We supply steering parts to a large maker of model cars, who reopens our price every year. The same unit will also go into small robot kits, so we need a standard-size digital servo of our own, 50,000 a year.

1. At 6 V it gives 20 kg cm (1.96 N m) at stall and turns at 400°/s unloaded. It draws no more than 24 W.
2. It withstands a pull of 98 N on a 20 mm horn at stall, and can hold 0.65 N m for long periods.
3. It turns at least 75° each way from neutral, and cannot be driven past its end by a wrong signal.
4. Free play at the horn is under 1°.
5. It drops into the usual 41 x 20.5 mm tray cut-out, on screws at 48.5 x 10 mm. Two servos must fit side by side at a 21 mm pitch.
6. There is 28 mm of depth below the tray's mounting face. The top of the output may stand no more than 19 mm above that face.
7. It takes existing horns: 25-tooth spline, 5.9 mm across and 4.2 mm high, with a central M3 screw.
8. It runs on 4.8 to 6.0 V from the receiver, through a lead of at least 180 mm with the standard three-way 2.54 mm plug, supply in the middle. The command is a pulse with neutral at 1520 µs, at up to 333 Hz.
9. The lead leaves low, at the end nearest the output.
10. It weighs no more than 65 g without horn and lead.
11. Cars run outdoors, in dust and on damp ground. It need not survive immersion.
12. Our cost aim is €24 complete, ex works. Expect us to ask for about 3% less each year, so avoid costly tooling and parts that only one source can make.

# The design

**Getting 1.96 N m out of a 20 mm wide body**

400°/s is 67 rpm. A 17 x 17 mm coreless motor turns 21,000 rpm free at 6 V and has 1.3 Ω. With 0.2 Ω in lead and bridge it stalls at 6 / 1.5 = 4 A, which is the 24 W allowed, and gives 10.7 mN m. An iron-core motor would be cheaper, but rotor inertia counts at the horn by the square of a ratio near 300, or some 90,000 times. I want a rotor without an iron core.

Three gear stages would be simpler than four. At the 21 mm pitch, less walls and clearance, a wheel can be about 18 mm across. That is 59 teeth at module 0.3. Against 10-tooth pinions, three such stages give 5.9³ = 205, which is too little torque. So there are four: 10:52, 12:50 and 12:50 at module 0.3, and 13:43 at module 0.4, together 299:1. At an assumed efficiency of 0.64 the output is 0.0107 × 299 × 0.64 = 2.05 N m. The controller's own 0.06 W would take the servo just past 24 W, so the bridge has to limit the current to 3.9 A, also with a cold winding. That limit isn't in the model yet; it would leave 2.05 × 3.9 / 4 = 2.00 N m at stall. With only the gears to turn, the motor should make 20,500 rpm, or about 410°/s. Both margins are thin.

**Folding the train under 19 mm**

The 28 mm below the tray lets the motor stand upright: 1.2 mm floor, 1.0 mm squeezed pad, 0.8 mm board and 17 mm motor bring the gear deck to 20 mm above the base. All shafts are then parallel and every gear is a plain spur.

The first three stages share a centre distance of 9.3 mm, so the train folds back and forth between two axes. The second gear's axle stands directly over the motor pinion, in a small tower on the deck. A flat second wheel would have to lie above the tower's bush, at 25.75 mm instead of 23.15 mm. That raises the top of the first pinion and all that sits on it by 2.6 mm, and the spline would end 19.3 mm above the mounting face. I make the wheel a hat that drops over the tower, and the spline ends at 41.4 − 24.7 = 16.7 mm.

The first gear runs freely on the third gear's axle, which saves an axle. It goes in before the motor, tilted by 22° under the tower.

**Output bearings**

At stall the output teeth carry 1.96 / 0.0086 = 228 N, or 243 N with the radial part. The horn adds 98 N, 5.4 mm above the middle of the upper bearing. With 8.45 mm between bearing centres, the worst loads are 205 N above and 260 N below. An MR106ZZ (6 x 10 x 3) has a static rating of 218 N. It serves above, but a second one below would be overloaded. Below I use a 618/6 (6 x 13 x 3.5), rated 440 N, inside the output gear on a hollow post of the deck. One ring of each bearing is pressed into or onto the plastic, and the output slides on the other. The post sees about 23 MPa (260 N × 1.75 mm / 19.5 mm³).

The potentiometer hangs under the deck, and its shaft reaches up through the post into an acetal insert in the output gear. It reads the output itself, past all the gear play. Its 220° in 4096 steps are 0.054° each.

**Teeth and axles**

I estimate up to 560 MPa in the roots and 1,800 MPa on the flanks of the last two stages at stall. Aluminium 7075 yields near 500 MPa, so it is out there. Titanium alloy would be lighter, but the 65 g limit doesn't demand it and the price aim speaks against it. The third wheel and the second and third pinions are hardened 42CrMo4. The output gear is hardened stainless 420, because its spline stands in the weather. The two fast wheels carry little (about 24 N on the second), so hard-anodised 7075 saves mass. The motor pinion is brass. The first pinion is phosphor bronze, so that it is its own bearing on the steel axle.

Two pinions are cut on their axles, 1.98 mm in 2.0 mm bronze bushes. The third axle is the hard case: the lower bush carries up to about 142 N, 3.8 mm from the collar, which bends the axle with 700 MPa. It has to be hardened, with a fillet at that corner. Each compound pinion's teeth run on as a stub into a broached hole in its wheel. The stub teeth carry the torque, and a 0.03 mm press centres the wheel.

Play matters most near the horn. The output mesh has 0.03 mm of backlash, which is 0.2°. The other three have 0.055 mm, which allows more for the scatter of the moulded seats, and the ratio shrinks it.

**A case that takes heat, at this price**

Holding a third of stall takes about 1.3 A, or 1.33² × 1.3 = 2.3 W in the winding. An all-plastic case would keep that heat in. A fully milled aluminium case costs too much. So only the section round the motor is aluminium: a 14.2 mm slice of a 6063 extrusion, faced, bored to 17.05 mm for the can, notched and anodised. Its screw channels open inward, so they need no cores of their own in the die and no drilling.

Top cover, deck and bottom cover are PA6-GF30. All three come from two-plate moulds without slides, which keeps tooling low. This asks for 0.6° of draft and for every hollow to open up or down; the deck's tower window forms where the well from above meets the bore from below. Bearing seats have six crush ribs to take up moulding scatter.

The output gear is metal injection moulded, because that gives spline, off-centre stop pin and flatted recess in one go. It is then turned, tapped, hobbed, hardened and ground. The other gears are turned and hobbed; bushes are turned.

The 3 mm stop pin sits 6.2 mm from the axis and meets two blocks in the top cover at ±90°, with 1.96 / 0.0062 = 316 N. The controller ends its moves 5° short.

**Lead, assembly and service**

The lead enters through a rubber grommet trapped in the seam between aluminium and bottom cover. Three thin wires with a loop of slack join board and potentiometer. No wire crosses a moving joint.

Bushes go into the deck first, then the first gear, lower bearing, motor and its two screws, output, second and third gears, grease and top cover. The whole is turned over for the potentiometer, centre case, board with its lead, and bottom cover. Four 2 x 28 screws from below clamp the stack; they reach 5.3 mm into the top cover and cut their own thread there. Neutral is set at a pad on the board's open side before closing. The same four screws open the servo for service, but they release all four sections at once.

**Check against the brief**

1. Torque 2.00 N m and speed 410°/s: to be tested; both hang on the assumed friction. Power: missed as drawn, at 6 × 4 + 0.06 = 24.06 W. The board must get the current limit, trimmed to within 0.05 A; the servo then draws at most 6 × 3.95 + 0.06 = 23.8 W. At the lower end of that band 2.05 × 3.85 / 4 = 1.97 N m is left at stall.
2. Horn pull: not secured. For a pull at mid-spline the upper bearing carries 205 of 218 N, only 6% in hand, and less if the stall torque does reach 2.00 N m. A rod 1 mm higher uses up nearly all of it. You need to tell us the rod's height; if it is any higher, the upper bearing must be larger. Holding 0.65 N m: to be tested for temperature. No brake; current and friction hold the load.
3. Travel: met, 85° each way. End stops at 90°: strength open. The stop blocks see about 60 MPa at stall, but the rotor's momentum at full speed comes on top and has to be calculated; repeated hits at full stall are to be tested.
4. Play: to be tested; I estimate 0.65°.
5. Cut-out and pitch: met, 40.3 x 20.2 mm, with open-ended 4.5 mm holes on 48.5 x 10. The rubber boot must fold as it passes the cut-out; to be tested.
6. Met: 24.7 mm below the mounting face, 16.7 mm above.
7. Horn fit: met on tooth count, diameter, height and screw; the tooth form is to be tested on existing horns.
8. Plug: met, three-way at 2.54 mm, supply in the middle. Lead: about 195 mm with the plug, but barely 180 mm to the plug's back, so it must be made longer. Running from 4.8 V: not shown; work out whether the 3.3 V regulator holds when the supply sags at stall. Pulse response: to be tested.
9. Lead exit: met, 4.6 mm above the base.
10. Mass: met. I budget 52.4 g; the pieces add up to about 56 g, as the steel gears overrun the budget.
11. Dust and damp: to be tested. The seams close face to face, with short lips that only locate; the upper bearing is shielded, but there is no shaft seal. One must be added, and the seams sealed, if the test lets dirt or water in.
12. Cost: not costed; the €24 and the yearly 3% need suppliers' quotes before release, and second sources for motor and potentiometer are still to be found. The extruded case, slide-free moulds, steel instead of titanium and catalogue bearings serve it.

design.py (build123d, millimetres) builds the pieces and their assembly, and ends with product, the parts list, where each made piece names the folder of its shop programs. Its other words: bodies: what moves as one, the first standing still; joins: how the copies of a body hold; joints: a tree, each at 0 in the pose drawn; stops: copies that meet at the end of a range; couples: gears, screws, belts and cables; cables: drawn only; order: each copy with the way it comes from, and how far; show: about six seconds of the product at work; yearly: how many are made in a year; spec: the ratings, loads, sizes and flows of such a product; turn: leaves its place by turning; drives: what moves each axis; tolerances: datums, sizes and fits that matter, by piece. Part 1 of 2:

FILE: design.py
"""Standard-size digital servo: 20 kg cm at 6 V, coreless motor, four spur stages, 25-tooth output.

The four case sections share one datum, the middle of the base. Round pieces stand on z = 0.
"""
import math

from build123d import *


# Case stack
LENGTH, WIDTH, HEIGHT = 40.3, 20.2, 37.2
CORNER_R = 1.0
EDGE_R = 0.4
SEAM = 0.1  # chamfer on the rims
Z_CASE, Z_DECK, Z_TOP = 5.8, 20.0, 23.8  # the three seams
WALL = 1.2
DRAFT = 0.6
LEAD_IN, SMALL_CHAMFER = 0.3, 0.15
INSIDE_R = 0.35
PLASTIC_PRESS = 0.03  # in a moulded seat; a knurl or crush ribs take up the moulding's scatter
CRUSH_RIBS, CRUSH_R, CRUSH_PRESS = 6, 0.4, 0.1
LIP_T, LIP_H = 0.85, 0.8  # lips that locate one section in the next
LIP_PLAY = 0.05  # in a moulding
BAY_PLAY = 0.1  # in the extrusion

# Case screws
SCREW_X, SCREW_Y = 17.8, 7.7
SCREW_D, SCREW_L, SCREW_PITCH, SCREW_THREAD_L = 2.0, 28.0, 0.6, 8.0
SCREW_HEAD_D, SCREW_HEAD_H = 3.3, 1.05
SCREW_CLEAR_D, SCREW_PILOT_D = 2.2, 1.7
POST_R = 2.0
RECESS, RECESS_H = 4.8, 1.1
SCREW_PLACES = [(sx * SCREW_X, sy * SCREW_Y) for sx in (-1, 1) for sy in (-1, 1)]

# Gear train: module, pinion teeth, wheel teeth; 299 : 1 in all
STAGE_1 = (0.3, 10, 52)
STAGE_2, STAGE_3, STAGE_4 = (0.3, 12, 50), (0.3, 12, 50), (0.4, 13, 43)
PRESSURE_ANGLE = 20
SHIFT = 0.4  # pinions out, wheels in
BACKLASH = 0.015  # off the teeth of the pinions and the output gear
WHEEL_BACKLASH = 0.04  # off those of the three wheels, whose axles stand in moulded seats
TOOTH_CHAMFER = 0.15
END_PLAY = 0.05
STACK_PLAY = 0.2  # under the top cover, for the tolerances of two mouldings


def centre_distance(stage):
    return stage[0] * (stage[1] + stage[2]) / 2


def pinion_d(stage):
    return stage[0] * (stage[1] + 2 + 2 * SHIFT)


def wheel_d(stage):
    return stage[0] * (stage[2] + 2 - 2 * SHIFT)


X_OUTPUT = 10.0
X_CENTRE = X_OUTPUT - centre_distance(STAGE_4)
X_OUTER = X_CENTRE - centre_distance(STAGE_3)
X_MOTOR = X_CENTRE - centre_distance(STAGE_1)

# Journals and bushes: the second and third pinion are cut on their axles, which turn in bronze
# The bushes are knurled where they sit in the plastic, and drawn plain
BORE_D = 2.0
AXLE_D, AXLE_CHAMFER, AXLE_FILLET = 1.98, 0.2, 0.2
THRUST_D, THRUST_H = 3.0, 0.2  # plain collars keep the ends of the teeth off the bronze
BUSH_D, BUSH_RIM, BUSH_FLANGE_H = 3.6, 0.5, 0.3
BUSH_SEAT_D, BUSH_BOSS_D = BUSH_D - PLASTIC_PRESS, 5.6
PILOT_D, PILOT_H = 4.8, 0.2  # a recess in the first wheel centres it on the deck bush's flange until the axle enters
# Diameter, length in the seat, height of the flange
DECK_BUSH, TOWER_BUSH, COVER_BUSH = (BUSH_D, 1.35, BUSH_FLANGE_H + PILOT_H), (3.2, 1.8, BUSH_FLANGE_H), (BUSH_D, 2.4, BUSH_FLANGE_H)
BORE_CHAMFER = 0.15

# Gear deck
DECK_T = 1.4
Z_FLOOR = Z_DECK + DECK_T
WELL_R = 8.15  # room for the first wheel
TOWER_D, Z_TOWER_ROOM, Z_TOWER = 7.0, 23.5, 25.0
TOWER_BOSS_D, Z_TOWER_BOSS = 4.85, 25.4
COLLAR_D, HUB_D = 7.2, 9.4
RIB_T = 0.9
BRACE_T, Z_BRACE, BRACE_ANGLES = 1.8, 23.4, (-90, -45, 0, 45, 90)  # ribs round the bearing post
DECK_LIPS = [(-11.5, 6.0), (11.6, 6.8)]  # middle and length along the side walls
END_LIP_Y, END_LIP_L = 4.0, 2.6
UNDER_LIP_X, UNDER_LIP_L = 3.0, 8.0

# Compound gears: face widths and lengths
FACE_1, FACE_2, FACE_3, FACE_OUT = 1.0, 1.4, 2.2, 4.0
PINION_1_L, STUB_1_L, PINION_3_L = 2.75, FACE_1 - PILOT_H, 6.65
HAT_D, HAT_ROOM_D, HAT_H, HAT_ROOF = 10.4, 8.6, 5.85, 2.0
GEAR_GAP = 0.4
# Stub teeth's diameter, the wheel's pilot hole, slot width, and the press that centres and retains the wheel; the teeth carry the torque
STUB_PRESS = 0.03
SMALL_STUB, LARGE_STUB = (3.8, 3.3, 0.58, STUB_PRESS), (5.5, 4.8, 0.78, STUB_PRESS)
PINION_1_BORE = 2.01  # the wheel's press closes it by up to 0.012
Z_GEAR_1 = Z_FLOOR + BUSH_FLANGE_H + END_PLAY
Z_PINION_1, Z_WHEEL_2 = Z_GEAR_1 + PILOT_H, Z_GEAR_1 + FACE_1 + GEAR_GAP
Z_COLLAR_2, Z_COLLAR_3 = Z_TOWER_BOSS + BUSH_FLANGE_H + END_PLAY, Z_PINION_1 + PINION_1_L + END_PLAY
Z_PINION_2, Z_PINION_3 = Z_WHEEL_2 + HAT_H - HAT_ROOF, Z_COLLAR_3 + THRUST_H
Z_GEAR_TOP = Z_PINION_3 + PINION_3_L
PINION_2_L = Z_GEAR_TOP - Z_PINION_2
Z_COVER_BUSH = Z_GEAR_TOP + THRUST_H + STACK_PLAY + BUSH_FLANGE_H
BUSH_SEAT_L = 2.6
AXLE_SUNK = 0.15  # each end lies this far inside its seat
Z_AXLE_2, Z_AXLE_3, Z_AXLE_TOP = Z_TOWER_ROOM + AXLE_SUNK, Z_DECK + AXLE_SUNK, Z_COVER_BUSH + COVER_BUSH[1] - AXLE_SUNK

# Output bearings: bore, outside, width, thickness of the rings
# At stall, with 98 N on the horn, they carry 260 and 205 N at most; their static ratings are 440 and 218 N
LOWER_BEARING, UPPER_BEARING = (6.0, 13.0, 3.5, 0.7), (6.0, 10.0, 3.0, 0.4)  # 618/6, MR106ZZ
RING_CHAMFER = 0.1
Z_LOWER, Z_UPPER = 23.7, 32.4
RING_PLAY = 0.01  # each bearing is pressed into the plastic by one ring, and the output slides on the other
UNIT_GAP = 0.02  # between the fixed and the moving part of a bought unit

# Output gear, with the standard 25-tooth servo spline and M3 horn screw
SKIRT_D, SKIRT_H = 14.8, 1.0  # round the lower bearing
Z_OUTPUT = Z_PINION_3 + END_PLAY - SKIRT_H
SPLINE_D, SPLINE_H, SPLINE_TEETH, SPLINE_CHAMFER = 5.9, 4.2, 25, 0.3
SPLINE_ROOT_D, SPLINE_VEE = 5.3, 90
SPLINE_SUNK = 0.4  # the teeth run on into the cover
HORN_SCREW_D, HORN_SCREW_PITCH, HORN_THREAD_L, HORN_DRILL_D, HORN_DRILL_L = 3.0, 0.5, 6.0, 2.5, 7.5
SHOULDER_D = 6.6
OUTPUT_L, WHEEL_TOP = HEIGHT + SPLINE_H - Z_OUTPUT, SKIRT_H + FACE_OUT
JOURNAL_D, SOCKET_D = UPPER_BEARING[0] - RING_PLAY, LOWER_BEARING[1] + RING_PLAY
JOURNAL_FROM = Z_UPPER - Z_OUTPUT
SPLINE_FROM = OUTPUT_L - SPLINE_H - SPLINE_SUNK
SOCKET_L = Z_LOWER + LOWER_BEARING[2] - Z_OUTPUT
RELIEF_D, RELIEF_L = 11.8, 0.5  # clears the inner ring and the cage
# One flat on the insert and one on the potentiometer's shaft face the stop pin, so the sensor fits one way only
INSERT_D, INSERT_FLAT, INSERT_L, INSERT_ROOM = 4.8, 1.8, 2.5, 0.2  # a flat is measured from the axis
INSERT_PRESS, INSERT_BAND = 0.08, 0.04
GRIP_RIB_R, GRIP_RIB_PITCH, GRIP_PRESS = 0.2, 1.6, 0.05  # two ribs take the lash out of the flat, at a push of about 20 N
STOP_PIN_R, STOP_PIN_D, STOP_PIN_H, STOP_PIN_FILLET = 6.2, 3.0, 2.5, 0.2
TRAVEL = 90  # to each stop, which bears the stall torque; the controller ends its moves 5 degrees short

# Top cover
COVER_WALL = 1.1
ROOF = [(-LENGTH / 2, 31.2), (X_OUTPUT, 34.6), (LENGTH / 2, 32.5)]
Z_HUMP_FOOT, Z_HUMP = 30.0, 36.3
HUMP_FOOT, HUMP_TOP = (-18.1, 6.8, 15.4, 2.5), (-15.5, 6.2, 13.6, 1.4)  # from x, to x, width, corner radius
BOSS_TOP_D, BOSS_FOOT_D, Z_BOSS_FOOT, Z_BOSS = 14.6, 17.0, 31.5, 37.0
BOSS_RING_D, OUTPUT_HOLE_D = 10.6, 6.3
BLEND_R = 0.3  # where hump and boss rise from the roof
CREASE_R, CREASE_SUNK = 1.4, 0.03  # the blend between them, which runs out under their faces
BEARING_BOSS_D, BEARING_RELIEF_D = 12.6, 9.0
STOP_FROM, STOP_TO, STOP_Y, Z_STOP = 2.0, 9.5, 4.6, 29.3  # the two stop blocks
STOP_CORE_X, STOP_CORE_Y = 5.8, 7.8  # they are cored along the side walls
COVER_RIB_T = 1.2
LABEL_X, LABEL_L, LABEL_W, LABEL_T, LABEL_R, LABEL_PLAY = -6.5, 15.8, 12.0, 0.15, 0.6, 0.1

# Tabs, with the standard servo's mounting holes on 48.5 x 10
TAB_SPAN, TAB_W, TAB_T, Z_TAB, TAB_R = 54.5, 18.6, 2.5, 24.7, 1.8
MOUNT_X, MOUNT_Y, MOUNT_D, MOUNT_SLOT = 48.5, 10.0, 4.5, 2.6
TAB_RIB_T, TAB_RIB_H, TAB_RIB_FLAT = 1.5, 1.8, 1.2
TAB_EDGE_R = 0.25

# Motor
MOTOR_D, MOTOR_L = 17.0, 17.0
MOTOR_PILOT_D, MOTOR_PILOT_H = 5.0, 1.0
MOTOR_SHAFT_D, MOTOR_SHAFT_L = 1.5, 3.2
MOTOR_SCREW_D, MOTOR_SCREW_PITCH, MOTOR_SCREW_L, MOTOR_SCREW_HEAD = 1.6, 0.35, 3.0, (3.2, 1.3)
MOTOR_SCREW_Y, MOTOR_THREAD_L, MOTOR_SCREW_CLEAR_D = 5.5, 2.4, 1.8
MOTOR_TAG_D, MOTOR_TAG_L, MOTOR_TAG_Y = 1.0, 1.2, 5.5
MOTOR_TAGS = [(X_MOTOR, side * MOTOR_TAG_Y) for side in (1, -1)]
MOTOR_PINION_L, MOTOR_PINION_BORE, Z_MOTOR_PINION = 2.0, 1.45, 21.2  # the shaft's knurl bites into the bore, and is drawn plain
END_CAP_PROUD = 0.4  # the plastic end cap keeps the can off the board
CAN_T, AIR_GAP, WINDING_T, MAGNET_L, END_CAP_T, MOTOR_FACE_T = 0.8, 0.2, 0.7, 9.5, 1.5, 2.8
WINDING_R = MOTOR_D / 2 - CAN_T - AIR_GAP

# Centre case
CASE_H = Z_DECK - Z_CASE
CASE_WALL, CASE_WEB = 1.25, 1.1
SEAT_D, SEAT_RAW_D = 17.05, 16.6
CHANNEL_D, CHANNEL_SLIT, CHANNEL_WALL = 2.3, 1.5, 0.9
BAY_R = 0.6

# Potentiometer
POT_SIZE, POT_H = 10.0, 4.5
POT_PILOT_D, POT_PILOT_H = 4.4, 0.6
POT_EAR_W, POT_EAR_T, POT_SCREW_Y = 3.6, 0.8, 6.8
POT_SCREW_D, POT_SCREW_L, POT_SCREW_HEAD = 1.7, 4.0, (3.2, 1.4)
POT_SCREW_PILOT_D, POT_SCREW_CLEAR_D, POT_BOSS_D = 1.35, 1.9, 3.6
POT_SHAFT_D, POT_SHAFT_CLEAR_D = 3.0, 3.15
POT_FLAT, POT_FLAT_L = 0.75, 2.6
# The insert's hole is moulded larger by as much as its press in the output gear closes it
INSERT_HOLE_D, INSERT_HOLE_FLAT = POT_SHAFT_D + UNIT_GAP + INSERT_PRESS, POT_FLAT + LIP_PLAY + INSERT_PRESS / 2
POT_PIN_D, POT_PIN_L, POT_PIN_Y, POT_PIN_PITCH = 0.8, 1.5, 4.0, 2.0
POT_ROTOR_D, POT_ROTOR_T, POT_ROTOR_DOWN = 8.0, 1.5, 1.0  # the wiper's carrier
Z_INSERT = Z_OUTPUT + SOCKET_L + RELIEF_L

# Board and pad
BOARD_T = 0.8
Z_BOARD = Z_DECK - MOTOR_L - BOARD_T
BOARD_FROM, BOARD_TO, BOARD_W, BOARD_NOSE_W, BOARD_R = -18.4, 15.3, 17.2, 10.4, 0.5
TONGUE_X, TONGUE_L, TONGUE_NOTCH = -2.8, 1.8, 0.35  # the tongues stay clear of the bay's round corners
END_TONGUE_Y, END_TONGUE_L = 4.2, 1.4
TAG_HOLE_D, LEAD_HOLE_D, POT_HOLE_D = 1.2, 0.9, 0.6
LEAD_HOLES = [(13.6, y) for y in (-2.2, 0.0, 2.2)]  # ground, supply, signal
POT_HOLES = [(x, 7.2) for x in (10.2, 11.9, 13.6)]  # ground, wiper, 3.3 V
PAD_L, PAD_W, PAD_T, PAD_R = 27.6, 15.0, 1.5, 1.0

# Grommet and lead
Z_LEAD = 4.6
BOOT = [(0.0, 5.0), (0.6, 6.1), (3.2, 6.5), (6.0, 6.3), (8.3, 6.2)]  # distance from the case, diameter
GROMMET_NECK, GROMMET_SQUEEZE = 4.6, 0.3
NOTCH_H = Z_LEAD + GROMMET_NECK / 2 - Z_CASE
GROMMET_FLANGE_W, GROMMET_FLANGE_T = 6.4, 1.0
SLEEVE_D, SLEEVE_STOP = 4.0, 1.2
SLEEVE_BORE_D, WIRES_BORE_D = 3.7, 2.4  # they grip the sleeve and the three wires
WIRE_D, POT_WIRE_D = 1.2, 0.7
LOOP_Y, LOOP_R = -3.0, 2.4  # slack that lets the board out of the case

# Plug: the standard three-way servo plug, 2.54 pitch
PLUG_L, PLUG_W, PLUG_T, PLUG_PITCH, PLUG_BEVEL = 15.5, 7.9, 2.7, 2.54, 0.6
PLUG_GRIP_L, PLUG_GRIP_W, PLUG_GRIP_T = 5.5, 8.7, 3.5
CONTACT_SIZE, CONTACT_L, CONTACT_MOUTH = 1.6, 13.5, 0.9
LATCH_X, LATCH_L, CONTACT_X = 7.5, 2.2, 1.0
CUFF_L, CUFF_D, CUFF_WALL = 17.5, 5.1, 0.5
CUFF_ROUND_L, CUFF_BEAD_R, CUFF_BEADS = 3.0, 0.25, (0.8, 2.1)
# From the sleeve to the plug's back: x, width, thickness, corner radius
CUFF_ROWS = [(CUFF_ROUND_L - CUFF_L, CUFF_D, CUFF_D, 2.5), (-8.0, 7.6, 4.8, 2.0), (0.0, PLUG_GRIP_W, PLUG_GRIP_T, 0.8)]
PLUG_AT = (5.0, -113.0, CUFF_D / 2 + CUFF_BEAD_R / 2)
LEAD_WAY = [((41, -4, 3), (1, -0.55, -0.14)), ((51, -13, SLEEVE_D / 2), (1, -1.3, 0)), ((66, -60, SLEEVE_D / 2), (0, -1, 0)), ((52, -100, SLEEVE_D / 2), (-1, -1, 0))]
WIRE_LAY = [(-0.6, -0.35), (0, 0.7), (0.6, -0.35)]  # the three wires inside the sleeve

ON_BASE = (Align.CENTER, Align.CENTER, Align.MIN)
HANGING = (Align.CENTER, Align.CENTER, Align.MAX)


def level(z, x=0.0, y=0.0):
    return Plane(origin=(x, y, z))


def toothed(module, teeth, shift, backlash=BACKLASH):
    """Involute teeth, the first on +X. They run a little past the tip circle, which the blank gives."""
    alpha = math.radians(PRESSURE_ANGLE)
    pitch_r = module * teeth / 2
    base_r = pitch_r * math.cos(alpha)
    root_r, over_r = pitch_r + module * (shift - 1.25), pitch_r + module * (shift + 1.05)
    thickness = module * (math.pi / 2 + 2 * shift * math.tan(alpha)) - backlash

    def flank(r, side, at=None):
        roll = math.acos(min(base_r / r, 1))
        half = thickness / (2 * pitch_r) + math.tan(alpha) - alpha - math.tan(roll) + roll
        return Vector(at or r, 0).rotate(Axis.Z, side * math.degrees(half))

    start_r = max(base_r, root_r)
    radii = [start_r + (over_r - start_r) * (k / 4) ** 1.5 for k in range(5)]
    step = 360 / teeth
    tooth = [Edge.make_spline([flank(r, side) for r in radii]) for side in (-1, 1)]
    tooth.append(Edge.make_line(flank(over_r, -1), flank(over_r, 1)))
    if root_r < base_r:
        tooth += [Edge.make_line(flank(start_r, side, root_r), flank(start_r, side)) for side in (-1, 1)]
    tooth.append(Edge.make_three_point_arc(
        flank(start_r, 1, root_r), Vector(root_r, 0).rotate(Axis.Z, step / 2), flank(start_r, -1, root_r).rotate(Axis.Z, step)))
    outline = Face(Wire([edge.rotate(Axis.Z, k * step) for k in range(teeth) for edge in tooth]))
    return outline if outline.normal_at().Z > 0 else -outline


def stub_hole(teeth, stub):
    """The broached hole that takes a pinion's stub teeth."""
    stub_d, pilot_d, slot, press = stub
    with BuildSketch() as hole:
        with PolarLocations(0, teeth):
            Rectangle(stub_d, slot, align=(Align.MIN, Align.CENTER))
        Circle((stub_d - press) / 2, mode=Mode.INTERSECT)
        Circle(pilot_d / 2)
    return hole.sketch


def flatted(diameter, flat):
    """A round with one flat, on +X."""
    with BuildSketch() as section:
        Circle(diameter / 2)
        with Locations((flat, 0)):
            Rectangle(diameter, diameter, align=(Align.MIN, Align.CENTER), mode=Mode.SUBTRACT)
    return section.sketch


def roof_prism(drop):
    """Everything under the top cover's gable, lowered by drop."""
    with BuildPart() as prism:
        with BuildSketch(Plane.XZ):
            Polygon((ROOF[0][0], 0), (ROOF[-1][0], 0), *[(x, z - drop) for x, z in reversed(ROOF)], align=None)
        extrude(amount=WIDTH, both=True)
    return prism.part


def roof_edges(builder):
    """The edges round a gable, without its ridge."""
    return [e for e in builder.edges() if e.bounding_box().min.Z > Z_TAB + TAB_T and abs(e.center().X - X_OUTPUT) > SEAM]


def hump(wall):
    """The gear hump, or with a wall the room inside it."""
    with BuildPart() as body:
        for z, (x0, x1, width, radius) in ((Z_HUMP_FOOT - wall / 2, HUMP_FOOT), (Z_HUMP - wall, HUMP_TOP)):
            with BuildSketch(level(z, (x0 + x1) / 2)):
                RectangleRounded(x1 - x0 - 2 * wall, width - 2 * wall, max(radius - wall, 2 * INSIDE_R))
        loft()
        fillet(body.edges().group_by(Axis.Z)[-1], INSIDE_R if wall else EDGE_R)
    return body.part


def crease_blend():
    """Rounds the two creases between hump and boss, up into the hump's round edge."""
    with BuildPart() as blend:
        for z, inset in ((ROOF[-1][1], 0), (Z_HUMP - EDGE_R, 0), (Z_HUMP - CREASE_SUNK, EDGE_R)):
            up_hump, up_boss = (z - Z_HUMP_FOOT) / (Z_HUMP - Z_HUMP_FOOT), (z - Z_BOSS_FOOT) / (Z_BOSS - Z_BOSS_FOOT)
            _, x_end, width, radius = [foot + (top - foot) * up_hump for foot, top in zip(HUMP_FOOT, HUMP_TOP)]
            sunk, boss_r = inset + CREASE_SUNK, (BOSS_FOOT_D + (BOSS_TOP_D - BOSS_FOOT_D) * up_boss) / 2 - CREASE_SUNK
            with BuildSketch(level(z)) as plan:
                with Locations((x_end - sunk, 0)):
                    RectangleRounded(x_end, width - 2 * sunk, radius - sunk, align=(Align.MAX, Align.CENTER))
                with Locations((X_OUTPUT, 0)):
                    Circle(boss_r)
                fillet([v for v in plan.vertices() if v.X < X_OUTPUT and abs(math.hypot(v.X - X_OUTPUT, v.Y) - boss_r) < UNIT_GAP], CREASE_R)
        loft(ruled=True)
    return blend.part


def gear_room():
    """The hollow of the top cover, with its posts, bosses and ribs left out.."""
    with BuildPart() as room:
        with BuildSketch(level(Z_TOP)):
            RectangleRounded(LENGTH - 2 * COVER_WALL, WIDTH - 2 * COVER_WALL, CORNER_R)
        extrude(amount=HEIGHT - Z_TOP, taper=DRAFT)
        add(roof_prism(COVER_WALL), mode=Mode.INTERSECT)
        fillet(roof_edges(room), INSIDE_R)
        add(hump(COVER_WALL))
        # Screw posts
        with BuildSketch(level(Z_TOP)):
            with Locations(*SCREW_PLACES):
                Circle(POST_R)
        extrude(amount=HEIGHT - Z_TOP, taper=-DRAFT, mode=Mode.SUBTRACT)
        # Bosses of the bearing and the bushes, and the ribs that brace them
        with BuildSketch(level(Z_UPPER, X_OUTPUT)):
            Circle(BEARING_BOSS_D / 2)
        extrude(amount=HEIGHT - Z_UPPER, taper=-DRAFT, mode=Mode.SUBTRACT)
        with BuildSketch(level(Z_COVER_BUSH)):
            with Locations((X_CENTRE, 0), (X_OUTER, 0)):
                Circle(BUSH_BOSS_D / 2)
        extrude(amount=HEIGHT - Z_COVER_BUSH, taper=-DRAFT, mode=Mode.SUBTRACT)
        with BuildSketch(level(Z_UPPER + SEAM)):
            with Locations((HUMP_FOOT[0], 0)):
                Rectangle(X_OUTPUT - HUMP_FOOT[0], RIB_T, align=(Align.MIN, Align.CENTER))
            with Locations((X_CENTRE, 0), (X_OUTER, 0)):
                Rectangle(COVER_RIB_T, WIDTH)
        extrude(amount=HEIGHT - Z_UPPER, taper=-DRAFT, mode=Mode.SUBTRACT)
        # Stop blocks: each cradles the pin, and leaves a way for the bearing and the third wheel
        with BuildSketch(level(Z_STOP)):
            with Locations((STOP_FROM, 0)):
                Rectangle(STOP_TO - STOP_FROM, WIDTH, align=(Align.MIN, Align.CENTER))
            Rectangle(LENGTH, 2 * STOP_Y, mode=Mode.SUBTRACT)
            with GridLocations(0, WIDTH, 1, 2):
                RectangleRounded(2 * STOP_CORE_X, WIDTH - 2 * STOP_CORE_Y, EDGE_R, mode=Mode.SUBTRACT)
            with Locations((X_OUTPUT, 0)):
                Circle(UPPER_BEARING[1] / 2 + LEAD_IN + SEAM, mode=Mode.SUBTRACT)
            with Locations((X_OUTPUT, -STOP_PIN_R), (X_OUTPUT, STOP_PIN_R)):
                Circle(STOP_PIN_D / 2 + END_PLAY, mode=Mode.SUBTRACT)
        extrude(amount=HEIGHT - Z_STOP, taper=-DRAFT, mode=Mode.SUBTRACT)
        with BuildSketch(level(Z_TOP, X_CENTRE)):
            Circle(wheel_d(STAGE_3) / 2 + GEAR_GAP)
        extrude(amount=Z_COVER_BUSH - Z_TOP, taper=DRAFT)
        # The walls are eased round the output wheel
        with BuildSketch(level(Z_TOP, X_OUTPUT)):
            Circle(wheel_d(STAGE_4) / 2 + LEAD_IN)
        extrude(amount=Z_STOP - Z_TOP, taper=DRAFT)
    return room.part


def make_top_cover():
    with BuildPart() as tabs:
        with BuildSketch(level(Z_TAB)) as plan:
            RectangleRounded(TAB_SPAN, TAB_W, TAB_R)
            with GridLocations(MOUNT_X, MOUNT_Y, 2, 2):
                Circle(MOUNT_D / 2, mode=Mode.SUBTRACT)
            with GridLocations(TAB_SPAN, MOUNT_Y, 2, 2):
                Rectangle(TAB_SPAN - MOUNT_X, MOUNT_SLOT, mode=Mode.SUBTRACT)
            fillet([v for v in plan.vertices() if abs(v.X) > MOUNT_X / 2 and abs(abs(v.Y) - MOUNT_Y / 2) < MOUNT_SLOT * 0.6], LEAD_IN)
        extrude(amount=TAB_T)
        fillet(tabs.edges().group_by(Axis.Z)[-1], TAB_EDGE_R)
        z_face = Z_TAB + TAB_T
        rib = [(TAB_SPAN / 2 - LEAD_IN, z_face), (LENGTH / 2 + TAB_RIB_FLAT, z_face + TAB_RIB_H)]
        with BuildSketch(Plane.XZ):
            Polygon(*rib, *[(-x, z) for x, z in reversed(rib)], align=None)
        extrude(amount=TAB_RIB_T / 2, both=True)
    with BuildPart() as crown:
        with Locations((X_OUTPUT, 0, Z_BOSS_FOOT)):
            Cone(BOSS_FOOT_D / 2, BOSS_TOP_D / 2, Z_BOSS - Z_BOSS_FOOT, align=ON_BASE)
        fillet(crown.edges().sort_by(Axis.Z)[-1], EDGE_R)
        with Locations((X_OUTPUT, 0, Z_BOSS)):
            Cone(BOSS_RING_D / 2, BOSS_RING_D / 2 - SEAM, HEIGHT - Z_BOSS, align=ON_BASE)
        add(hump(0))
    with BuildPart() as cover:
        # Gabled shell, drafted from the tabs' underside
        with BuildSketch(level(Z_TAB)) as outline:
            RectangleRounded(LENGTH, WIDTH, CORNER_R)
        extrude(amount=HEIGHT - Z_TAB, taper=DRAFT)
        add(roof_prism(0), mode=Mode.INTERSECT)
        fillet(roof_edges(cover), EDGE_R)
        add(crown.part)
        fillet(cover.edges(Select.NEW), BLEND_R)
        add(crease_blend())
        extrude(outline.sketch, amount=Z_TOP - Z_TAB)
        chamfer(cover.edges().group_by(Axis.Z)[0], SEAM)
        add(tabs.part)
        add(gear_room(), mode=Mode.SUBTRACT)
        # Bearing seat and the output's way out
        bore, seat_r = OUTPUT_HOLE_D / 2, (UPPER_BEARING[1] - PLASTIC_PRESS) / 2
        z_seat = Z_UPPER + UPPER_BEARING[2] + STACK_PLAY
        with BuildSketch(Plane.XZ.shift_origin((X_OUTPUT, 0, 0))):
            Polygon((0, Z_UPPER), (seat_r + LEAD_IN, Z_UPPER), (seat_r, Z_UPPER + LEAD_IN), (seat_r, z_seat), (BEARING_RELIEF_D / 2, z_seat),
                    (BEARING_RELIEF_D / 2, Z_BOSS - COVER_WALL), (bore, Z_BOSS - COVER_WALL), (bore, HEIGHT), (0, HEIGHT), align=None)
        revolve(axis=Axis((X_OUTPUT, 0, 0), (0, 0, 1)), mode=Mode.SUBTRACT)
        with BuildSketch(level(z_seat, X_OUTPUT)):
            with PolarLocations((UPPER_BEARING[1] - CRUSH_PRESS) / 2 + CRUSH_R, CRUSH_RIBS):
                Circle(CRUSH_R)
        extrude(amount=Z_UPPER + 2 * LEAD_IN - z_seat)
        # Bush seats and screw pilots
        with Locations(*[Plane((x, 0, Z_COVER_BUSH), z_dir=(0, 0, -1)) for x in (X_CENTRE, X_OUTER)]):
            CounterSinkHole(BUSH_SEAT_D / 2, BUSH_SEAT_D / 2 + SMALL_CHAMFER, BUSH_SEAT_L, 90)
        for x, y in SCREW_PLACES:
            eave = ROOF[0 if x < 0 else -1][1]
            with BuildSketch(level(Z_TOP, x, y)):
                Circle(SCREW_PILOT_D / 2)
            extrude(amount=eave - COVER_WALL / 2 - EDGE_R - Z_TOP, taper=DRAFT, mode=Mode.SUBTRACT)
        with Locations(*[(x, y, Z_TOP) for x, y in SCREW_PLACES]):
            Cone(SCREW_CLEAR_D / 2, SCREW_PILOT_D / 2 - SEAM, SCREW_PITCH, align=ON_BASE, mode=Mode.SUBTRACT)
        # Label recess
        with BuildSketch(level(Z_HUMP, LABEL_X)):
            RectangleRounded(LABEL_L + 2 * LABEL_PLAY, LABEL_W + 2 * LABEL_PLAY, LABEL_R + LABEL_PLAY)
        extrude(amount=-LABEL_T, mode=Mode.SUBTRACT)
    return cover.part


def make_label():
    with BuildPart() as label:
        with BuildSketch():
            RectangleRounded(LABEL_L, LABEL_W, LABEL_R)
        extrude(amount=LABEL_T)
    return label.part


def pinion_room():
    """The inside of the deck's tower, which also centres the motor's pilot.."""
    with BuildPart() as room:
        with BuildSketch(level(Z_DECK, X_MOTOR)):
            Circle((MOTOR_PILOT_D + LIP_PLAY) / 2)
        extrude(amount=Z_TOWER_ROOM - Z_DECK, taper=DRAFT)
    return room.part


def make_gear_deck():
    """Only its rim shows."""
    lip_x, lip_y = [size / 2 - COVER_WALL - LIP_PLAY - LIP_T / 2 for size in (LENGTH, WIDTH)]
    bay_x, bay_y = [size / 2 - CASE_WALL - BAY_PLAY - LIP_T / 2 for size in (LENGTH, WIDTH)]
    pot_screws = [(X_OUTPUT, side * POT_SCREW_Y) for side in (-1, 1)]
    with BuildPart() as deck:
        with BuildSketch(level(Z_DECK)):
            RectangleRounded(LENGTH, WIDTH, CORNER_R)
        extrude(amount=Z_TOP - Z_DECK, taper=DRAFT)
        chamfer(deck.edges().group_by(Axis.Z)[-1], SEAM)
        # Tray, with screw posts
        with BuildSketch(level(Z_FLOOR)):
            Rectangle(LENGTH - 2 * WALL, WIDTH - 2 * WALL)
            with Locations(*SCREW_PLACES):
                Circle(POST_R, mode=Mode.SUBTRACT)
        extrude(amount=Z_TOP - Z_FLOOR, mode=Mode.SUBTRACT)
        # Hub and braces of the bearing post, and the bosses of the potentiometer's screws
        with BuildSketch(level(Z_FLOOR)):
            with Locations(*[Location((X_OUTPUT, 0), angle) for angle in BRACE_ANGLES]):
                Rectangle(WIDTH, BRACE_T, align=(Align.MIN, Align.CENTER))
            with Locations((X_OUTPUT, 0)):
                Circle(HUB_D / 2)
            with Locations(*[(X_OUTPUT, side * WIDTH / 2) for side in (-1, 1)]):
                SlotCenterToCenter(WIDTH - 2 * POT_SCREW_Y, POT_BOSS_D, rotation=90)
            Rectangle(LENGTH - WALL, WIDTH - WALL, mode=Mode.INTERSECT)
        extrude(amount=Z_BRACE - Z_FLOOR)
        # Lips into the top cover
        with BuildSketch(level(Z_FLOOR)):
            for x, length in DECK_LIPS:
                with Locations((x, -lip_y), (x, lip_y)):
                    Rectangle(length, LIP_T)
            with GridLocations(2 * lip_x, 2 * END_LIP_Y, 2, 2):
                Rectangle(LIP_T, END_LIP_L)
        extrude(amount=Z_TOP + LIP_H - Z_FLOOR, taper=DRAFT)
        chamfer(deck.edges().group_by(Axis.Z)[-1], SMALL_CHAMFER)
        # Lips into the centre case
        with BuildSketch(level(Z_DECK)):
            with Locations((UNDER_LIP_X, -bay_y), (UNDER_LIP_X, bay_y)):
                Rectangle(UNDER_LIP_L, LIP_T)
            with Locations((bay_x, 0)):
                Rectangle(LIP_T, UNDER_LIP_L)
        extrude(amount=-LIP_H)
        chamfer(deck.edges().group_by(Axis.Z)[0], SMALL_CHAMFER)
        # Tower over the motor pinion, and the hollow post of the lower bearing
        with BuildSketch(level(Z_FLOOR, X_MOTOR)):
            Circle(TOWER_D / 2)
        extrude(amount=Z_TOWER - Z_FLOOR, taper=DRAFT)
        with BuildSketch(level(Z_FLOOR, X_OUTPUT)):
            Circle(COLLAR_D / 2)
        extrude(amount=Z_LOWER - Z_FLOOR, taper=DRAFT)
        with Locations((X_OUTPUT, 0, Z_LOWER)):
            Cylinder(LOWER_BEARING[0] / 2, LOWER_BEARING[2] - SEAM, align=ON_BASE)
        chamfer(deck.edges().sort_by(Axis.Z)[-1], LEAD_IN)
        with BuildSketch(level(Z_LOWER, X_OUTPUT)):
            with PolarLocations((LOWER_BEARING[0] + CRUSH_PRESS) / 2 - CRUSH_R, CRUSH_RIBS, start_angle=90):
                Circle(CRUSH_R)
        extrude(amount=LOWER_BEARING[2] - 2 * LEAD_IN)
        # The first wheel's well opens the tower's side
        with BuildSketch(level(Z_FLOOR, X_CENTRE)):
            Circle(WELL_R)
        extrude(amount=Z_TOWER - Z_FLOOR, taper=-DRAFT, mode=Mode.SUBTRACT)
        add(pinion_room(), mode=Mode.SUBTRACT)
        with BuildSketch(level(Z_TOWER_ROOM, X_OUTER)):
            Circle(TOWER_BOSS_D / 2)
        extrude(amount=Z_TOWER_BOSS - Z_TOWER_ROOM, taper=DRAFT)
        tower_seat_r = (TOWER_BUSH[0] - PLASTIC_PRESS) / 2
        with Locations((X_OUTER, 0, Z_TOWER_BOSS)):
            CounterSinkHole(tower_seat_r, tower_seat_r + SMALL_CHAMFER, Z_TOWER_BOSS - Z_TOWER_ROOM, 90)
        # Through holes
        with BuildSketch(level(Z_DECK)):
            with Locations(*SCREW_PLACES):
                Circle(SCREW_CLEAR_D / 2)
            with Locations(*pot_screws):
                Circle(POT_SCREW_PILOT_D / 2)
        extrude(amount=Z_TOP - Z_DECK, taper=-DRAFT, mode=Mode.SUBTRACT)
        with BuildSketch(level(Z_LOWER + LOWER_BEARING[2], X_OUTPUT)):
            Circle(POT_SHAFT_CLEAR_D / 2)
        extrude(amount=Z_DECK - Z_LOWER - LOWER_BEARING[2], taper=-DRAFT, mode=Mode.SUBTRACT)
        with Locations((X_OUTPUT, 0, Z_DECK)):
            Cylinder((POT_PILOT_D + LIP_PLAY) / 2, POT_PILOT_H + END_PLAY, align=ON_BASE, mode=Mode.SUBTRACT)
        with Locations((X_CENTRE, 0, Z_FLOOR)):
            CounterSinkHole(BUSH_SEAT_D / 2, BUSH_SEAT_D / 2 + SMALL_CHAMFER, DECK_T, 90)
        with Locations(*[(X_MOTOR, side * MOTOR_SCREW_Y, Z_DECK) for side in (-1, 1)]):
            Cylinder(MOTOR_SCREW_CLEAR_D / 2, DECK_T, align=ON_BASE, mode=Mode.SUBTRACT)
    return deck.part


def case_section(seat_d):
    """The extruded section: motor seat, electronics bay and four open screw channels. The inside is."""
    with BuildSketch() as bay:
        Rectangle(LENGTH - 2 * CASE_WALL, WIDTH - 2 * CASE_WALL)
        with Locations((X_MOTOR, 0)):
            Circle(MOTOR_D / 2 + CASE_WEB, mode=Mode.SUBTRACT)
            Rectangle(LENGTH, WIDTH, align=(Align.MAX, Align.CENTER), mode=Mode.SUBTRACT)
        with Locations(*SCREW_PLACES):
            Circle(CHANNEL_D / 2 + CHANNEL_WALL, mode=Mode.SUBTRACT)
        fillet(bay.vertices(), BAY_R)
    with BuildSketch() as section:
        RectangleRounded(LENGTH, WIDTH, CORNER_R)
        add(bay.sketch, mode=Mode.SUBTRACT)
        with Locations((X_MOTOR, 0)):
            Circle(seat_d / 2, mode=Mode.SUBTRACT)
        for x, y in SCREW_PLACES:
            inward = math.degrees(math.atan2(-y, (X_MOTOR if x < 0 else X_OUTPUT) - x))
            with Locations(Location((x, y), inward)):
                Circle(CHANNEL_D / 2, mode=Mode.SUBTRACT)
                Rectangle(2 * CHANNEL_D, CHANNEL_SLIT, align=(Align.MIN, Align.CENTER), mode=Mode.SUBTRACT)
    return section.sketch


def make_centre_case():
    with BuildPart() as case:
        extrude(case_section(SEAT_D).moved(Pos(Z=Z_CASE)), amount=CASE_H)
        with Locations((X_MOTOR, 0, Z_DECK)):
            Cone(SEAT_D / 2, SEAT_D / 2 + LEAD_IN, LEAD_IN, align=HANGING, mode=Mode.SUBTRACT)
        # The upper part of the grommet's notch
        with Locations((LENGTH / 2, 0, Z_CASE)):
            Box(4 * CASE_WALL, GROMMET_NECK, NOTCH_H, align=ON_BASE, mode=Mode.SUBTRACT)
    return case.part


def lower_notch():
    """The lower part of the grommet's notch."""
    with BuildPart() as notch:
        with BuildSketch(level(Z_LEAD - GROMMET_NECK / 2, LENGTH / 2)):
            Rectangle(4 * CASE_WALL, GROMMET_NECK)
        extrude(amount=GROMMET_NECK, taper=-DRAFT)
    return notch.part


def make_bottom_cover():
    bay_x, bay_y = [size / 2 - CASE_WALL - BAY_PLAY for size in (LENGTH, WIDTH)]
    with BuildPart() as room:
        with BuildSketch(level(Z_CASE)):
            RectangleRounded(LENGTH - 2 * CASE_WALL, WIDTH - 2 * CASE_WALL, CORNER_R)
        extrude(amount=WALL - Z_CASE, taper=DRAFT)
        fillet(room.edges().group_by(Axis.Z)[0], INSIDE_R)
        with BuildSketch(level(Z_CASE)):
            with Locations(*SCREW_PLACES):
                Circle(POST_R)
        extrude(amount=-Z_CASE, taper=-DRAFT, mode=Mode.SUBTRACT)
        with Locations((X_MOTOR, 0, Z_DECK - MOTOR_L - LEAD_IN)):
            Cone(SEAT_D / 2 + BAY_PLAY, SEAT_D / 2 + 2 * BAY_PLAY, Z_CASE, align=ON_BASE)
        with BuildSketch():
            with GridLocations(LENGTH, WIDTH, 2, 2):
                RectangleRounded(2 * (RECESS + WALL), 2 * (RECESS + WALL), POST_R + WALL)
        extrude(amount=Z_BOARD - SEAM, mode=Mode.SUBTRACT)
    with BuildPart() as cover:
        with BuildSketch(level(Z_CASE)):
            RectangleRounded(LENGTH, WIDTH, CORNER_R)
        extrude(amount=-Z_CASE, taper=DRAFT)
        fillet(cover.edges().group_by(Axis.Z)[0], EDGE_R)
        chamfer(cover.edges().group_by(Axis.Z)[-1], SEAM)
        add(room.part, mode=Mode.SUBTRACT)
        # Tongues that enter the centre case and locate the board
        for into_wall, amount, taper in ((LEAD_IN, WALL - Z_CASE, -DRAFT), (0, LIP_H, 0)):
            with BuildSketch(level(Z_CASE)):
                with Locations(*[(TONGUE_X, side * (bay_y + (into_wall - LIP_T) / 2)) for side in (-1, 1)]):
                    Rectangle(TONGUE_L, LIP_T + into_wall)
                with Locations(*[(bay_x + (into_wall - LIP_T) / 2, side * END_TONGUE_Y) for side in (-1, 1)]):
                    Rectangle(LIP_T + into_wall, END_TONGUE_L)
            extrude(amount=amount, taper=taper)
        tips = cover.edges().group_by(Axis.Z)[-1]
        chamfer([e for e in tips if abs(e.center().Y) > bay_y - SEAM or e.center().X > bay_x - SEAM], LEAD_IN)
        # Corner recesses for the screw heads
        with BuildSketch():
            with GridLocations(LENGTH, WIDTH, 2, 2):
                RectangleRounded(2 * RECESS, 2 * RECESS, POST_R)
        extrude(amount=RECESS_H, mode=Mode.SUBTRACT)
        with BuildSketch(level(RECESS_H)):
            with Locations(*SCREW_PLACES):
                Circle(SCREW_CLEAR_D / 2)
        extrude(amount=Z_CASE, taper=-DRAFT, mode=Mode.SUBTRACT)
        add(lower_notch(), mode=Mode.SUBTRACT)
    return cover.part


def make_grommet():
    """Along X, with the case's outer face at x = 0."""
    neck_l = CASE_WALL + END_PLAY
    with BuildPart() as grommet:
        with BuildSketch():
            with BuildLine():
                outside = [(x + END_PLAY, d / 2) for x, d in BOOT]
                Spline(*outside[1:])
                Polyline(outside[-1], (outside[-1][0], 0), (END_PLAY, 0), *outside[:2])
            make_face()
        revolve(axis=Axis.X)
        # Neck and inner flange
        with BuildSketch(Plane.YZ.offset(END_PLAY)):
            RectangleRounded(GROMMET_NECK + GROMMET_SQUEEZE, GROMMET_NECK + GROMMET_SQUEEZE, LEAD_IN)
        extrude(amount=-neck_l - END_PLAY)
        with BuildSketch(Plane.YZ.offset(-neck_l)):
            RectangleRounded(GROMMET_FLANGE_W, GROMMET_FLANGE_W, CORNER_R)
        extrude(amount=-GROMMET_FLANGE_T)
        with BuildSketch(Plane.YZ.offset(SLEEVE_STOP)):
            Circle(SLEEVE_BORE_D / 2)
        extrude(amount=BOOT[-1][0], mode=Mode.SUBTRACT)
        with BuildSketch(Plane.YZ.offset(SLEEVE_STOP)):
            Circle(WIRES_BORE_D / 2)
        extrude(amount=-BOOT[-1][0], mode=Mode.SUBTRACT)
    return grommet.part


def spline():
    """The 25 teeth that take the horn, in the output gear's coordinates."""
    reach = (SPLINE_D - SPLINE_ROOT_D) / 2 + SEAM
    flank = reach * math.tan(math.radians(SPLINE_VEE / 2))
    with BuildPart() as teeth:
        with Locations((0, 0, SPLINE_FROM)):
            Cylinder(SPLINE_D / 2, OUTPUT_L - SPLINE_FROM, align=ON_BASE)
        chamfer(teeth.edges().sort_by(Axis.Z)[-1], SPLINE_CHAMFER)
        with BuildSketch(level(SPLINE_FROM)):
            with PolarLocations(SPLINE_ROOT_D / 2, SPLINE_TEETH, start_angle=90):
                Polygon((0, 0), (reach, -flank), (reach, flank), align=None)
        extrude(amount=OUTPUT_L - SPLINE_FROM, mode=Mode.SUBTRACT)
    return teeth.part


def output_body(profile):
    """The output gear's round body, from its (radius, z), with what the mould forms at size: spline, stop pin and drive recess."""
    with BuildPart() as body:
        with BuildSketch(Plane.XZ):
            Polygon(*profile, align=None)
        revolve(axis=Axis.Z)
        # Stop pin
        with BuildSketch(level(WHEEL_TOP, STOP_PIN_R)):
            Circle(STOP_PIN_D / 2)
        extrude(amount=STOP_PIN_H, taper=DRAFT)
        pin_edges = [e for e in body.edges().filter_by(GeomType.CIRCLE) if e.arc_center.X > STOP_PIN_R / 2]
        fillet(pin_edges, STOP_PIN_FILLET)
        # Drive recess
        with BuildSketch(level(SOCKET_L + RELIEF_L)):
            add(flatted(INSERT_D, INSERT_FLAT))
        extrude(amount=INSERT_L + INSERT_ROOM, mode=Mode.SUBTRACT)
        add(spline())
    return body.part


def make_output_gear():
    tip_r, c = wheel_d(STAGE_4) / 2, TOOTH_CHAMFER
    seat_r, skirt_r, journal_r, hole_r = SOCKET_D / 2, SKIRT_D / 2, JOURNAL_D / 2, HORN_DRILL_D / 2
    ceiling = SOCKET_L + RELIEF_L
    with BuildPart() as gaps:
        Cylinder(tip_r + 1, WHEEL_TOP, align=ON_BASE)
        extrude(toothed(STAGE_4[0], STAGE_4[2], -SHIFT), amount=WHEEL_TOP, mode=Mode.SUBTRACT)
    with BuildPart() as gear:
        add(output_body([
            (0, ceiling), (RELIEF_D / 2, ceiling), (RELIEF_D / 2, SOCKET_L), (seat_r, SOCKET_L), (seat_r, LEAD_IN), (seat_r + LEAD_IN, 0),
            (skirt_r, 0), (skirt_r, SKIRT_H), (tip_r - c, SKIRT_H), (tip_r, SKIRT_H + c), (tip_r, WHEEL_TOP - c), (tip_r - c, WHEEL_TOP),
            (SHOULDER_D / 2, WHEEL_TOP), (SHOULDER_D / 2, JOURNAL_FROM), (journal_r, JOURNAL_FROM), (journal_r, SPLINE_FROM - LEAD_IN),
            (SPLINE_D / 2, SPLINE_FROM), (0, SPLINE_FROM)]))
        add(gaps.part, mode=Mode.SUBTRACT)
        # Horn screw's hole
        with Locations((0, 0, OUTPUT_L)):
            CounterSinkHole(HORN_SCREW_D / 2, HORN_SCREW_D / 2 + c, HORN_THREAD_L, 90)
            Cylinder(hole_r, HORN_DRILL_L, align=HANGING, mode=Mode.SUBTRACT)
        with Locations((0, 0, OUTPUT_L - HORN_DRILL_L)):
            Cone(0, hole_r, hole_r / math.tan(math.radians(70)), align=HANGING, mode=Mode.SUBTRACT)
    return gear.part


def pinion_profile(stage, length, stub_d, stub_l):
    """Outside of a pinion's blank as (radius, z), from the stub's end up."""
    tip_r, c = pinion_d(stage) / 2, TOOTH_CHAMFER
    return [(stub_d / 2 - c, 0), (stub_d / 2, c), (stub_d / 2, stub_l), (tip_r, stub_l), (tip_r, length - c), (tip_r - c, length)]


def pinion(stage, length, outside, bore_d):
    with BuildPart() as part:
        r, c = bore_d / 2, BORE_CHAMFER
        with BuildSketch(Plane.XZ):
            Polygon((r, c), (r + c, 0), *outside, (r + c, length), (r, length - c), align=None)
        revolve(axis=Axis.Z)
        extrude(toothed(stage[0], stage[1], SHIFT), amount=length, mode=Mode.INTERSECT)
    return part.part


def make_first_pinion():  # bronze, so that it is its own bush on the third pinion's axle
    return pinion(STAGE_2, PINION_1_L, pinion_profile(STAGE_2, PINION_1_L, SMALL_STUB[0], STUB_1_L), PINION_1_BORE)


def shaft_profile(z_end, z_collar, z_teeth, teeth):
    """Outside of a pinion on its axle as (radius, z), from the lower end up: journal, collar, teeth, collar, journal."""
    r, collar_r, c, z_top = AXLE_D / 2, THRUST_D / 2, AXLE_CHAMFER, Z_GEAR_TOP + THRUST_H
    outside = [(r - c, z_end), (r, z_end + c), (r, z_collar), (collar_r, z_collar), (collar_r, z_teeth), *[(x, z_teeth + z) for x, z in teeth],
               (collar_r, Z_GEAR_TOP), (collar_r, z_top), (r, z_top), (r, Z_AXLE_TOP - c), (r - c, Z_AXLE_TOP)]
    return [(x, z - z_end) for x, z in outside]


def second_profile():
    return shaft_profile(Z_AXLE_2, Z_COLLAR_2, Z_PINION_2, pinion_profile(STAGE_3, PINION_2_L, SMALL_STUB[0], HAT_ROOF))


def third_profile():
    stub_up = [(r, PINION_3_L - z) for r, z in reversed(pinion_profile(STAGE_4, PINION_3_L, LARGE_STUB[0], FACE_3))]
    return shaft_profile(Z_AXLE_3, Z_COLLAR_3, Z_PINION_3, stub_up)


def pinion_shaft(stage, outside):
    length, corners = outside[-1][1], (outside[2], outside[-3])
    with BuildPart() as part:
        with BuildSketch(Plane.XZ) as half:
            Polygon((0, 0), *outside, (0, length), align=None)
            fillet([v for v in half.vertices() if any(math.dist((v.X, v.Y), corner) < UNIT_GAP for corner in corners)], AXLE_FILLET)
        revolve(axis=Axis.Z)
        extrude(toothed(stage[0], stage[1], SHIFT), amount=length, mode=Mode.INTERSECT)
    return part.part


def make_second_pinion():
    return pinion_shaft(STAGE_3, second_profile())


def make_third_pinion():  # its axle also carries the first gear
    return pinion_shaft(STAGE_4, third_profile())


def disc_profile(diameter, face):
    """Outside of a plain gear blank as (radius, z)."""
    r, c = diameter / 2, TOOTH_CHAMFER
    return [(r - c, 0), (r, c), (r, face - c), (r - c, face)]


def make_motor_pinion():
    return pinion(STAGE_1, MOTOR_PINION_L, disc_profile(pinion_d(STAGE_1), MOTOR_PINION_L), MOTOR_PINION_BORE)


def wheel(stage, height, profile, pinion_teeth, stub):
    with BuildPart() as part:
        with BuildSketch(Plane.XZ):
            Polygon(*profile, align=None)
        revolve(axis=Axis.Z)
        extrude(toothed(stage[0], stage[2], -SHIFT, WHEEL_BACKLASH), amount=height, mode=Mode.INTERSECT)
        extrude(stub_hole(pinion_teeth, stub), amount=height, mode=Mode.SUBTRACT)
    return part.part


def make_first_wheel():
    profile = [(0, PILOT_H), (PILOT_D / 2, PILOT_H), (PILOT_D / 2, 0), *disc_profile(wheel_d(STAGE_1), FACE_1), (0, FACE_1)]
    return wheel(STAGE_1, FACE_1, profile, STAGE_2[1], SMALL_STUB)


def make_second_wheel():
    """A hat that covers the deck's tower.."""
    room_r, hub_r, ceiling = HAT_ROOM_D / 2, HAT_D / 2, HAT_H - HAT_ROOF
    profile = [(0, ceiling), (room_r, ceiling), (room_r, 0), *disc_profile(wheel_d(STAGE_2), FACE_2),
               (hub_r, FACE_2), (hub_r, HAT_H - LEAD_IN), (hub_r - LEAD_IN, HAT_H), (0, HAT_H)]
    return wheel(STAGE_2, HAT_H, profile, STAGE_3[1], SMALL_STUB)


def make_third_wheel():
    return wheel(STAGE_3, FACE_3, [(0, 0), *disc_profile(wheel_d(STAGE_3), FACE_3), (0, FACE_3)], STAGE_4[1], LARGE_STUB)


def bush_profile(diameter, length, flange_h):
    """Outside of a bush as (radius, z), from the flange up; the flange's seat is z = 0."""
    r, flange_r = diameter / 2, diameter / 2 + BUSH_RIM
    return [(flange_r - SEAM, -flange_h), (flange_r, SEAM - flange_h), (flange_r, 0), (r, 0), (r, length - SMALL_CHAMFER), (r - SMALL_CHAMFER, length)]


def bush(diameter, length, flange_h):
    with BuildPart() as part:
        r, c = BORE_D / 2, BORE_CHAMFER
        with BuildSketch(Plane.XZ):
            Polygon((r, c - flange_h), (r + c, -flange_h), *bush_profile(diameter, length, flange_h), (r + c, length), (r, length - c), align=None)
        revolve(axis=Axis.Z)
    return part.part


def make_deck_bush():
    return bush(*DECK_BUSH)


def make_tower_bush():
    return bush(*TOWER_BUSH)


def make_cover_bush():
    return bush(*COVER_BUSH)

def make_drive_insert():
    """Keys the potentiometer's shaft to the output gear.."""
    with BuildPart() as insert:
        extrude(flatted(INSERT_D + INSERT_PRESS, INSERT_FLAT + INSERT_PRESS / 2), amount=INSERT_L)
        chamfer(insert.edges().group_by(Axis.Z)[-1], LEAD_IN)
        extrude(flatted(INSERT_HOLE_D, INSERT_HOLE_FLAT), amount=INSERT_L, mode=Mode.SUBTRACT)
        chamfer(insert.faces().sort_by(Axis.Z)[0].inner_wires()[0].edges(), LEAD_IN)
        with BuildSketch(level(2 * LEAD_IN, INSERT_HOLE_FLAT - LIP_PLAY - GRIP_PRESS + GRIP_RIB_R)):
            with GridLocations(0, GRIP_RIB_PITCH, 1, 2):
                Circle(GRIP_RIB_R)
        extrude(amount=INSERT_L - 2 * LEAD_IN)
    return insert.part


def board_outline():
    """Corners of the board: a nose between the screw posts, and a shoulder for each tongue."""
    side, nose = BOARD_W / 2, BOARD_NOSE_W / 2
    notch_y = WIDTH / 2 - CASE_WALL - BAY_PLAY - LIP_T - TONGUE_NOTCH
    notch_x = TONGUE_X + TONGUE_L / 2 + TONGUE_NOTCH
    half = [(BOARD_TO, side), (notch_x, side), (notch_x, notch_y), (-BOARD_TO, notch_y), (-BOARD_TO, nose), (BOARD_FROM, nose)]
    return half + [(x, -y) for x, y in reversed(half)]


def board_face():
    with BuildSketch() as face:
        Polygon(*board_outline(), align=None)
        fillet(face.vertices(), BOARD_R)
    return face.sketch


def make_control_board():
    with BuildPart() as board:
        extrude(board_face(), amount=BOARD_T)
        for places, diameter in ((MOTOR_TAGS, TAG_HOLE_D), (LEAD_HOLES, LEAD_HOLE_D), (POT_HOLES, POT_HOLE_D)):
            with Locations(*places):
                Hole(diameter / 2)
    return board.part


def make_insulating_pad():  # drawn free; the board squeezes it by a third
    with BuildPart() as pad:
        with BuildSketch():
            RectangleRounded(PAD_L, PAD_W, PAD_R)
        extrude(amount=PAD_T)
    return pad.part


# Bought parts


def make_motor_can():
    """Steel can, fixed central magnet and end cap."""
    r, shaft_r, magnet_r = MOTOR_D / 2, MOTOR_SHAFT_D / 2 + UNIT_GAP, WINDING_R - WINDING_T - AIR_GAP
    with BuildPart() as can:
        with BuildSketch(Plane.XZ):
            Polygon(
                (shaft_r, MOTOR_PILOT_H), (shaft_r, -MOTOR_FACE_T - MAGNET_L), (magnet_r, -MOTOR_FACE_T - MAGNET_L), (magnet_r, -MOTOR_FACE_T),
                (r - CAN_T, -MOTOR_FACE_T), (r - CAN_T, END_CAP_T - MOTOR_L), (shaft_r, END_CAP_T - MOTOR_L), (shaft_r, -MOTOR_L),
                (r - CAN_T, -MOTOR_L), (r - CAN_T, END_CAP_PROUD - MOTOR_L), (r - LEAD_IN, END_CAP_PROUD - MOTOR_L),
                (r, LEAD_IN + END_CAP_PROUD - MOTOR_L), (r, -LEAD_IN), (r - LEAD_IN, 0), (MOTOR_PILOT_D / 2, 0),
                (MOTOR_PILOT_D / 2, MOTOR_PILOT_H - LEAD_IN), (MOTOR_PILOT_D / 2 - LEAD_IN, MOTOR_PILOT_H), align=None)
        revolve(axis=Axis.Z)
        with GridLocations(0, 2 * MOTOR_SCREW_Y, 1, 2):
            Cylinder(MOTOR_SCREW_D / 2, MOTOR_THREAD_L, align=HANGING, mode=Mode.SUBTRACT)
        with Locations(*[(0, y, -MOTOR_L) for _, y in MOTOR_TAGS]):
            Cylinder(MOTOR_TAG_D / 2, MOTOR_TAG_L, align=HANGING)
    return can.part


def make_motor_rotor():
    """Shaft, commutator, plate and bell-shaped winding.."""
    shaft_r, commutator_r = MOTOR_SHAFT_D / 2, MOTOR_SHAFT_D
    plate_top, rim = -MOTOR_FACE_T - MAGNET_L - AIR_GAP, -MOTOR_FACE_T - 2 * AIR_GAP
    plate_under, commutator_end = plate_top - CAN_T, END_CAP_T - MOTOR_L + END_PLAY
    with BuildPart() as rotor:
        with BuildSketch(Plane.XZ):
            Polygon(
                (0, MOTOR_SHAFT_L), (0, LEAD_IN - MOTOR_L), (shaft_r, LEAD_IN - MOTOR_L), (shaft_r, commutator_end), (commutator_r, commutator_end),
                (commutator_r, plate_under), (WINDING_R, plate_under), (WINDING_R, rim), (WINDING_R - WINDING_T, rim), (WINDING_R - WINDING_T, plate_top),
                (shaft_r, plate_top), (shaft_r, MOTOR_SHAFT_L - BORE_CHAMFER), (shaft_r - BORE_CHAMFER, MOTOR_SHAFT_L), align=None)
        revolve(axis=Axis.Z)
    return rotor.part


def make_pot_body():
    """Its mounting face is z = 0.."""
    with BuildPart() as body:
        with BuildSketch():
            RectangleRounded(POT_SIZE, POT_SIZE, CORNER_R)
        extrude(amount=-POT_H)
        with BuildSketch():
            SlotCenterToCenter(2 * POT_SCREW_Y, POT_EAR_W, rotation=90)
            with GridLocations(0, 2 * POT_SCREW_Y, 1, 2):
                Circle(POT_SCREW_CLEAR_D / 2, mode=Mode.SUBTRACT)
        extrude(amount=-POT_EAR_T)
        Cylinder(POT_PILOT_D / 2, POT_PILOT_H, align=ON_BASE)
        with Locations((0, 0, -POT_ROTOR_DOWN + END_PLAY)):
            Cylinder(POT_ROTOR_D / 2 + AIR_GAP, POT_ROTOR_T + 2 * END_PLAY, align=HANGING, mode=Mode.SUBTRACT)
            Cylinder(POT_SHAFT_D / 2 + UNIT_GAP, POT_H, align=ON_BASE, mode=Mode.SUBTRACT)
        with Locations(*[(k * POT_PIN_PITCH, POT_PIN_Y, -POT_H) for k in (-1, 0, 1)]):
            Cylinder(POT_PIN_D / 2, POT_PIN_L, align=HANGING)
    return body.part


def make_pot_shaft():
    flat_from = Z_INSERT - LEAD_IN - Z_DECK
    with BuildPart() as shaft:
        with Locations((0, 0, -POT_ROTOR_DOWN)):
            Cylinder(POT_ROTOR_D / 2, POT_ROTOR_T, align=HANGING)
            Cylinder(POT_SHAFT_D / 2, flat_from + POT_ROTOR_DOWN, align=ON_BASE)
        with BuildSketch(level(flat_from)):
            add(flatted(POT_SHAFT_D, POT_FLAT))
        extrude(amount=POT_FLAT_L)
        chamfer(shaft.edges().group_by(Axis.Z)[-1], LEAD_IN)
    return shaft.part


def inner_ring(bearing):
    bore, _, width, ring_t = bearing
    with BuildPart() as ring:
        Cylinder(bore / 2 + ring_t, width, align=ON_BASE)
        Hole(bore / 2)
        chamfer(ring.edges().filter_by(GeomType.CIRCLE).group_by(SortBy.RADIUS)[0], RING_CHAMFER)
    return ring.part


def outer_ring(bearing):
    """With its cage or shields, which lie a little below the faces."""  # the room of the balls is drawn solid
    bore, outside, width, ring_t = bearing
    with BuildPart() as ring:
        Cylinder(outside / 2, width, align=ON_BASE)
        chamfer(ring.edges().filter_by(GeomType.CIRCLE), RING_CHAMFER)
        Hole(bore / 2 + ring_t + UNIT_GAP)
        with Locations((0, 0, 0), (0, 0, width)):
            Cylinder(outside / 2 - ring_t - SEAM, 2 * SMALL_CHAMFER, mode=Mode.SUBTRACT)
    return ring.part


def make_lower_inner_ring():
    return inner_ring(LOWER_BEARING)


def make_lower_outer_ring():
    return outer_ring(LOWER_BEARING)


def make_upper_inner_ring():
    return inner_ring(UPPER_BEARING)


def make_upper_outer_ring():
    return outer_ring(UPPER_BEARING)


def pan_screw(diameter, length, head_d, head_h):
    with BuildPart() as screw:
        Cylinder(head_d / 2, head_h, align=ON_BASE)
        fillet(screw.edges().sort_by(Axis.Z)[-1], head_h * 0.6)
        Cylinder(diameter / 2, length, align=HANGING)
        chamfer(screw.edges().sort_by(Axis.Z)[0], diameter / 8)
        # Cross recess
        with BuildSketch(level(head_h)):
            Rectangle(head_d * 0.55, head_d * 0.14)
            Rectangle(head_d * 0.14, head_d * 0.55)
        extrude(amount=-head_h * 0.75, mode=Mode.SUBTRACT)
    return screw.part


def make_case_screw():
    return pan_screw(SCREW_D, SCREW_L, SCREW_HEAD_D, SCREW_HEAD_H)


def make_motor_screw():  # ISO 7045
    return pan_screw(MOTOR_SCREW_D, MOTOR_SCREW_L, *MOTOR_SCREW_HEAD)
